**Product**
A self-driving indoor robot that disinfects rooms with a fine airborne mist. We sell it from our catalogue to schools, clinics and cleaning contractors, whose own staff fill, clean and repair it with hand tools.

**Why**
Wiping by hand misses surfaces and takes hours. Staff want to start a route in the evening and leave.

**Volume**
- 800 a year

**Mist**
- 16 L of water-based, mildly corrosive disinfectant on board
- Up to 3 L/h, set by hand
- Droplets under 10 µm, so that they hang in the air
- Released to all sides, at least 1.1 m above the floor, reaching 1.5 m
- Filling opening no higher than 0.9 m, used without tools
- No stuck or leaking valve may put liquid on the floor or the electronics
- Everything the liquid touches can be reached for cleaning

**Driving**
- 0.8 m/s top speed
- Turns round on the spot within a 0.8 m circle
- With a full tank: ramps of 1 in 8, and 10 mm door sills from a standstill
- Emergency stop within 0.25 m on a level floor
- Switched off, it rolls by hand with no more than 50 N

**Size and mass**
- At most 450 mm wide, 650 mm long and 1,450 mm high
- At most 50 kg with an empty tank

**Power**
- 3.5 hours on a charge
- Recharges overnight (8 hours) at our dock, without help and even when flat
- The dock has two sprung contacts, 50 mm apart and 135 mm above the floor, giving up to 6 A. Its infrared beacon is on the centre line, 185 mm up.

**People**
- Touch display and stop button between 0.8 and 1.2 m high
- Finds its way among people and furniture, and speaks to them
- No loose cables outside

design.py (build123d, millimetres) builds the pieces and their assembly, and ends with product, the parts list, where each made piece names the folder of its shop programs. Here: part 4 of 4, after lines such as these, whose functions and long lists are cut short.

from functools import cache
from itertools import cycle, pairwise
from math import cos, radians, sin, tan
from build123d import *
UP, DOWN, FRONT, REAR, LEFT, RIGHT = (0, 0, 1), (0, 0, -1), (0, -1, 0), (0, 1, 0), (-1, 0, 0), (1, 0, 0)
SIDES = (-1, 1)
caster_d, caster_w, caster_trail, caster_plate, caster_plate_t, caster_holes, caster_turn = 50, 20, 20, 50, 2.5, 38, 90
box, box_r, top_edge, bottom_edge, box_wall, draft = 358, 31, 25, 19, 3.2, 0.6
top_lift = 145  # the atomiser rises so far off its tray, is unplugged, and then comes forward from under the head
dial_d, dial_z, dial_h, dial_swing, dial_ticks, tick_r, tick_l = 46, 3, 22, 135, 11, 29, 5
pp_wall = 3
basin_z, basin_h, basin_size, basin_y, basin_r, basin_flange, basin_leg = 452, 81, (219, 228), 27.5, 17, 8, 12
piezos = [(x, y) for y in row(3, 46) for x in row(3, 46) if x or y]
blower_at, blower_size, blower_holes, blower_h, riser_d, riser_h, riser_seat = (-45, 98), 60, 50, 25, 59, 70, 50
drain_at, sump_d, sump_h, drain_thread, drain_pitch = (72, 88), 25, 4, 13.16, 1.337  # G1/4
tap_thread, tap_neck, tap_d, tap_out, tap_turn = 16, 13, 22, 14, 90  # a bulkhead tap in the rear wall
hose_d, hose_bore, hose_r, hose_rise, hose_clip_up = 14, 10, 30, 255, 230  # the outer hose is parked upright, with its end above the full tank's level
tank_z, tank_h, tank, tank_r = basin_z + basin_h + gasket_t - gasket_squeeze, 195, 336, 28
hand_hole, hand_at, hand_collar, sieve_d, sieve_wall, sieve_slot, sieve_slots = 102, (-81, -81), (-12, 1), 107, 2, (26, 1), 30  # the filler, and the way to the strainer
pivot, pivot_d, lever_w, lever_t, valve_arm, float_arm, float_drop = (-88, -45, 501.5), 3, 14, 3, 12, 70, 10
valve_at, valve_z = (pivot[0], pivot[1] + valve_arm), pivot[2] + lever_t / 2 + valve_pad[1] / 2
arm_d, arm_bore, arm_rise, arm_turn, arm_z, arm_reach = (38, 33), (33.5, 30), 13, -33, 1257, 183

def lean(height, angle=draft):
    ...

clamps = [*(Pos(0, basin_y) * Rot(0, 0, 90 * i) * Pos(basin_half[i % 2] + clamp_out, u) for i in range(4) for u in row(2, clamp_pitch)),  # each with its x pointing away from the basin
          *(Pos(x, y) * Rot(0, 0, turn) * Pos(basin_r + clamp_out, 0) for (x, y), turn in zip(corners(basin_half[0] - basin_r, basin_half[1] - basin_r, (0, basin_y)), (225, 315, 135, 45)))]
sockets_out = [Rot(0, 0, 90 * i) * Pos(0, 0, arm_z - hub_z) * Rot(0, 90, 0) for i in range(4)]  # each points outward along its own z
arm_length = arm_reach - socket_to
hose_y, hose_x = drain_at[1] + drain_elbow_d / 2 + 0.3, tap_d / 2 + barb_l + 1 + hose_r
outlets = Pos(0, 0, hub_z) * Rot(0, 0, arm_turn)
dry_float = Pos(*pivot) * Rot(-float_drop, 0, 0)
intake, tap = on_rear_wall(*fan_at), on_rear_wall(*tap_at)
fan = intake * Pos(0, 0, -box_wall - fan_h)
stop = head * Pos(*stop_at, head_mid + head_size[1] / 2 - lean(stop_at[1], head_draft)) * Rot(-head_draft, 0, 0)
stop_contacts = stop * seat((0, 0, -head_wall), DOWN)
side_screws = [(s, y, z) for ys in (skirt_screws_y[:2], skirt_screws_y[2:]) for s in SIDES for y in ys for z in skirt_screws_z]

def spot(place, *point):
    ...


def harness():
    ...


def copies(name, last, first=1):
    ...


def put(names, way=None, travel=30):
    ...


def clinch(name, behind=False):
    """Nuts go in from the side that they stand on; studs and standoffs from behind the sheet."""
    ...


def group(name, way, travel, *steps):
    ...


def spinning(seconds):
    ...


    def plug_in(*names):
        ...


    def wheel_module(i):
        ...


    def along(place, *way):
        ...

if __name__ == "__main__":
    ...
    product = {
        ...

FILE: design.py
        # Rails, all from the 25.6 V 25 Ah battery through the 25 A fuse on the power board and the main switch:
        #   24 V drive, 10 A rated and 24 A peak, through the stop relay -> motor driver -> a three-pole lead to each hub motor, and an eight-pole one back from its Hall sensors and encoder. Unpowered, the driver shorts the windings, which brakes the wheels.
        #   24 V mist, 6 A, through the stop relay and a 7.5 A fuse -> mist board -> eight oscillators (0.7 A each), blower, cooling fan and, at 5 V, the gauge lamp. The dial and the level switch are its inputs.
        #   12 V, 2 A, from the power board -> navigation computer (5 V to lidar and depth camera), 1.4 A, and the 5 V converter.
        #   12 V, 2 A, from its second converter -> head computer (5 V to screen, three cameras, speaker), 0.9 A.
        #   5 V, 0.5 A, from the power board -> control board: inertial sensor, CAN to the motor driver and the battery's gauge, serial to the mist board, USB to the computer, 3.3 V to the two sonars and the dock receiver.
        #   24 V stop, 0.04 A, through a 0.2 A fuse -> the stop button's first contact -> the stop relay's coil. Its second contact goes to the control board, which brakes the wheels on a ramp of 0.4 s;
        #     a capacitor holds the coil for that long, and then the relay cuts drives and mist whatever the controller does.
        #   Charge, 29.2 V 6 A: dock contacts -> 10 A fuse -> Schottky diodes -> battery, ahead of the main switch, so a flat or switched-off robot charges. Off the dock the contacts are dead.
        # Each lead ends in a plug or a crimped terminal; only those on the bought units in the base are drawn
        "cables": harness(),
        # Machine screws in metal are fitted with medium thread-locker, the cap screws at 4 N m; nuts on studs have a nylon insert.
        # Service: casters and hub motors come off from below. The rear skirt opens the fuses and the power board; with the board off, the battery lifts over its lip and slides out.
        # The service door opens the computer and the control board, the front skirt the motor driver with the motors' plugs, the depth camera and the lidar's plug.
        # To fill: lift the filler lid and pour into the sieve until the liquid covers its post. With both sieves lifted out, a hand reaches the strainer and the tank's floor.
        # To drain: unclip the hose, hold it over a bucket and open the tap. The intake's filter pad lies under a clip-on cap.
        # To clean the discs, the valve and the basin: drain, undo the four case screws, lift the atomiser off its tray, pull its two plugs and draw it forward.
        # From below, pull the inner hose and the plugs of dial, lamp and fan, and undo the twelve basin screws (captive washers, no thread-locker, 0.5 N m); the basin comes out with its board and the air pipe, which pulls out of its riser.
        "order": [
            put("Bottom plate-1"), *clinch("Floor nut"), *clinch("Caster stud", True), *clinch("Floor stud", True), *clinch("Power standoff", True),
            *(put([f"Caster plate-{i}", f"Caster fork-{i}", f"Caster wheel-{i}"], DOWN, 20) for i in range(1, 5)), put(copies("Caster nut", 16), DOWN, 75),
            put(copies("Lower post", 4), UP), put(copies("Post screw", 4), DOWN, 85),
            *wheel_module(1), *wheel_module(2), put(copies("Rod screw", 8, 5), DOWN), put(copies("Bridge nut", 8), UP),
            put("Battery tray-1", UP, 130), put("Battery-1", UP, 130),
            *(step for i in (1, 2) for step in group(f"strap {i}", UP, 135, put(f"Battery strap-{i}"), put(f"Strap pad-{i}", DOWN, 130))), put(copies("Strap nut", 4), UP),
            put("Motor driver-1", UP, 170), *group("depth camera", UP, 170, put("Camera bracket-1"), put("Depth camera-1", FRONT), put(copies("Depth camera screw", 2), REAR)), put(copies("Floor screw", 6), UP),
            put("Power board-1", UP, 170), put(copies("Board screw", 6), UP), *plug_in("Battery-1", "Motor driver-1", "Depth camera-1"),
            *group("shelf", UP, 40, put("Shelf-1"), *clinch("Shelf nut"), *clinch("Lidar nut"), *clinch("Control standoff", True), put(copies("Grommet", 4), UP, 10), put(copies("Lead clip", 2), DOWN),
                   put(["Lidar base-1", "Lidar head-1"], UP), put(copies("Lidar screw", 4), UP), *plug_in("Lidar base-1")),
            put(copies("Upper post", 4), UP), put(["Computer-1", "Junction block-1"], UP, 130), put(copies("Shelf screw", 6), UP),
            put("Control board-1", UP, 130), put(copies("Board screw", 10, 7), UP), *plug_in("Computer-1"),
            *group("front skirt", FRONT, 420, put("Front skirt-1"), put("Front window-1", REAR)),
            *group("rear skirt", REAR, 170, put("Rear skirt-1"), put("Contact block-1", FRONT), put(copies("Block screw", 2), REAR), put(copies("Block washer", 2), FRONT), put(copies("Block nut", 2), FRONT),
                   put(copies("Charge contact", 2), REAR), put(copies("Contact washer", 2), FRONT), put(copies("Back nut", 2), FRONT), put(copies("Contact nut", 2), FRONT), put("Main switch-1", REAR, 35),
                   put([*copies("Sonar", 2), "Dock receiver-1"], REAR), put(copies("Sensor nut", 3), FRONT)),
            *(put([f"Skirt screw-{i}" for i, (side, _, _) in enumerate(side_screws, 1) if side == s], (s, 0, 0)) for s in SIDES), put(copies("Skirt screw", 16, 13), REAR),
            *group("upper shell", UP, 140, put("Upper shell-1"), *clinch("Shell nut"), *group("hood", FRONT, 125, put("Hood-1"), *clinch("Hood nut")), put("Slot liner-1", REAR, 160)),
            put(copies("Shelf screw", 8, 7), UP),
            *group("deck", UP, 30, put("Deck-1"), *clinch("Deck nut"), *clinch("Deck stud", True), put("Grommet-5", UP)), put(copies("Post screw", 6, 5), UP), put(copies("Deck screw", 7), UP),
            *group("tray", UP, 40, put("Tray-1"), put(copies("Insert", 2), LEFT, 8), put(copies("Insert", 4, 3), RIGHT, 8)),
            put(copies("Foot washer", 4), UP), put(copies("Foot nut", 4), UP),
            {"group": "frame and head", "steps": [
                   put("Crossbar-1"), put(copies("Crush sleeve", 2), UP, 45), put("Elbow-1", LEFT), put("Elbow-2", RIGHT), put(copies("Upright", 2), DOWN), put("Centre post-1", DOWN), put("Foot bar-1", DOWN),
                   *group("head bracket", UP, 50, put("Head bracket-1"), *clinch("Bracket nut"), *clinch("Head standoff", True), put("Relief grommet-2", UP, 48),
                          put(copies("Camera", 2), FRONT), put(copies("Camera screw", 4), FRONT), put("Camera-3", UP), put(copies("Camera screw", 6, 5), UP),
                          put(["Head computer-1", "Speaker-1"], REAR, 40), put(copies("Head board screw", 6), REAR)),
                   put(copies("Head bolt", 2), DOWN, 55), put(copies("Head nut", 2), UP, 12),
                   *group("head front", FRONT, 50, put("Head front-1"), put(copies("Eye", 2), FRONT)), *group("head rear", REAR, 50, put("Head rear-1"), put("Screen-1", FRONT, 90), put("Stop button-1", tuple(Plane(stop).z_dir)), put("Stop contacts-1", tuple(Plane(stop_contacts).z_dir), 20)),
                   put(copies("Head screw", 4), REAR, 100), put("Turret window-1", UP)]},
            {"put": ["@frame and head"], "path": [(0, 0, 6), (0, 130, 6)]},  # held clear of the head's cables, which are drawn down through the deck
            put(copies("Frame bolt", 2) + copies("Foot bar screw", 2), UP), put("Relief grommet-1", DOWN, 48), *plug_in("Junction block-1"),
            put("Service door-1", REAR), put(copies("Door screw", 4), REAR),
            {"group": "atomiser", "steps": [
                   put("Housing-1"), put("Lid gasket-1", DOWN, 360),
                   *group("tank and basin", DOWN, 360, put("Tank-1"), put(copies("Tank insert", len(clamps)), DOWN, 10), put("Tank lid-1", UP, 50),
                          {"put": ["Strainer-1"], "path": [(0, 0, 20), (hand_at[0] - valve_at[0], hand_at[1] - valve_at[1], 20), (hand_at[0] - valve_at[0], hand_at[1] - valve_at[1], tank_h + 25)]},
                          put("Gauge lamp-1", DOWN), put("Basin gasket-1", DOWN, 50),
                          *group("float", DOWN, 30, put("Float lever-1"), put("Float cup-1", DOWN), put("Valve pad-1", tuple(Plane(dry_float).z_dir))), put("Pivot pin-1", LEFT), put("Pin clip-1", DOWN, 45),
                          *group("basin", DOWN, 250, put("Basin-1"), *group("air pipe", UP, 30, put("Air pipe-1"), put("Air seal-1", DOWN)), put(copies("Piezo seal", 8), DOWN), *(put([f"Transducer-{i}", f"Oscillator-{i}"], DOWN, 50) for i in range(1, 9)), put(copies("Piezo screw", 16), DOWN, 15),
                                 put(["Blower frame-1", "Blower impeller-1"], DOWN, 45), put(copies("Blower screw", 4), DOWN, 40), put("Switch seal-1", UP, 85), put("Level switch-1", UP, 100), put("Switch nut-1", DOWN),
                                 put("Drain seal-1", UP, 90), put("Drain bush-1", UP, 100), put("Drain elbow-1", DOWN),
                                 *group("inner hose", REAR, 30, put("Inner hose-1"), put("Hose clamp-1", FRONT, 15), put("Hose clamp-2", REAR, 15)),
                                 *group("mist board", DOWN, 40, put("Board roof-1"), *clinch("Mist standoff", True), put("Mist board-1", DOWN), put(copies("Mist board screw", 4), DOWN)), put(copies("Roof screw", 4), DOWN)),
                          put(copies("Basin washer", len(clamps)), DOWN), put(copies("Basin screw", len(clamps)), DOWN)),
                   put(copies("Tank screw", 4), UP),
                   put(["Fan frame-1", "Fan impeller-1"], along(fan, *REAR), 100), put(["Filter frame-1", "Filter pad-1", "Filter cap-1"], along(intake, *UP)), put(copies("Fan screw", 4), along(intake, *UP)),
                   put("Tap nut-1", along(tap, *REAR), 50), put(["Tap body-1", "Tap plug-1"], along(tap, *UP), 40),
                   *group("drain hose", RIGHT, 30, put("Drain hose-1"), put("Hose clamp-3", LEFT, 15)), put("Hose clip-1", along(tap, *FRONT), 80),
                   *group("panel", FRONT, 30, put("Panel-1"), put(["Pot body-1", "Pot shaft-1"], REAR), put("Pot nut-1", FRONT), put("Dial-1", FRONT)), put("Level window-1", FRONT)]},
            {"put": ["@atomiser"], "path": [(0, 0, top_lift), (0, -box - 50, top_lift)]},  # its supply and control leads are plugged in while it is held up
            put(copies("Case screw", 2), LEFT), put(copies("Case screw", 4, 3), RIGHT),
            *group("pipe", UP, 45, put("Mist pipe-1"), put("Pipe foot-1", DOWN, 70), put("Pipe seal-1", DOWN), put("Pipe seal-2", UP)),
            *group("outlet", UP, 30, put("Outlet hub-1"), *(put(f"Outlet arm-{i}", tuple(Plane(outlets * p).z_dir)) for i, p in enumerate(sockets_out, 1))),
            put("Filler sieve-1", UP, 110), put("Filler sieve-2", UP, 110), put("Cover-1", UP, 40), put("Filler lid-1", UP, 40),
        ],
        "show": [
            {"move": {"float": float_drop, "dial": 120, **spinning(1)}, "seconds": 1},
            {"move": {"roll": 70, **{f"caster swivel {i}": -caster_turn for i in range(1, 5)}, **spinning(2)}, "seconds": 1},
            {"move": {"roll": 700, "float": float_drop - 3, **spinning(5)}, "seconds": 3},
            {"move": {"float": float_drop, "dial": -dial_swing, **spinning(6)}, "seconds": 1},
        ],
        "spec": {"grams": 40000, "volts": 24, "watts": 180, "run_hours": 3.5,
                 "flows": [{"of": "air", "in": (*blower_at, basin_z + 10), "out": spot(outlets * sockets_out[0], -lean(arm_length - 5, arm_rise), 0, arm_reach - 5), "bore": 25},
                           {"of": "water", "in": (*valve_at, tank_z + pp_wall + 3), "out": (*piezos[3], basin_z + 20), "open": {"float": 0}, "shut": {"float": float_drop}, "bore": 2},
                           {"of": "water", "in": (*drain_at, basin_z - sump_h), "out": spot(tap, hose_x, 5 - hose_r - hose_rise, tap_out), "open": {"tap": tap_turn}, "shut": {"tap": 0}, "bore": 5}]},
    }
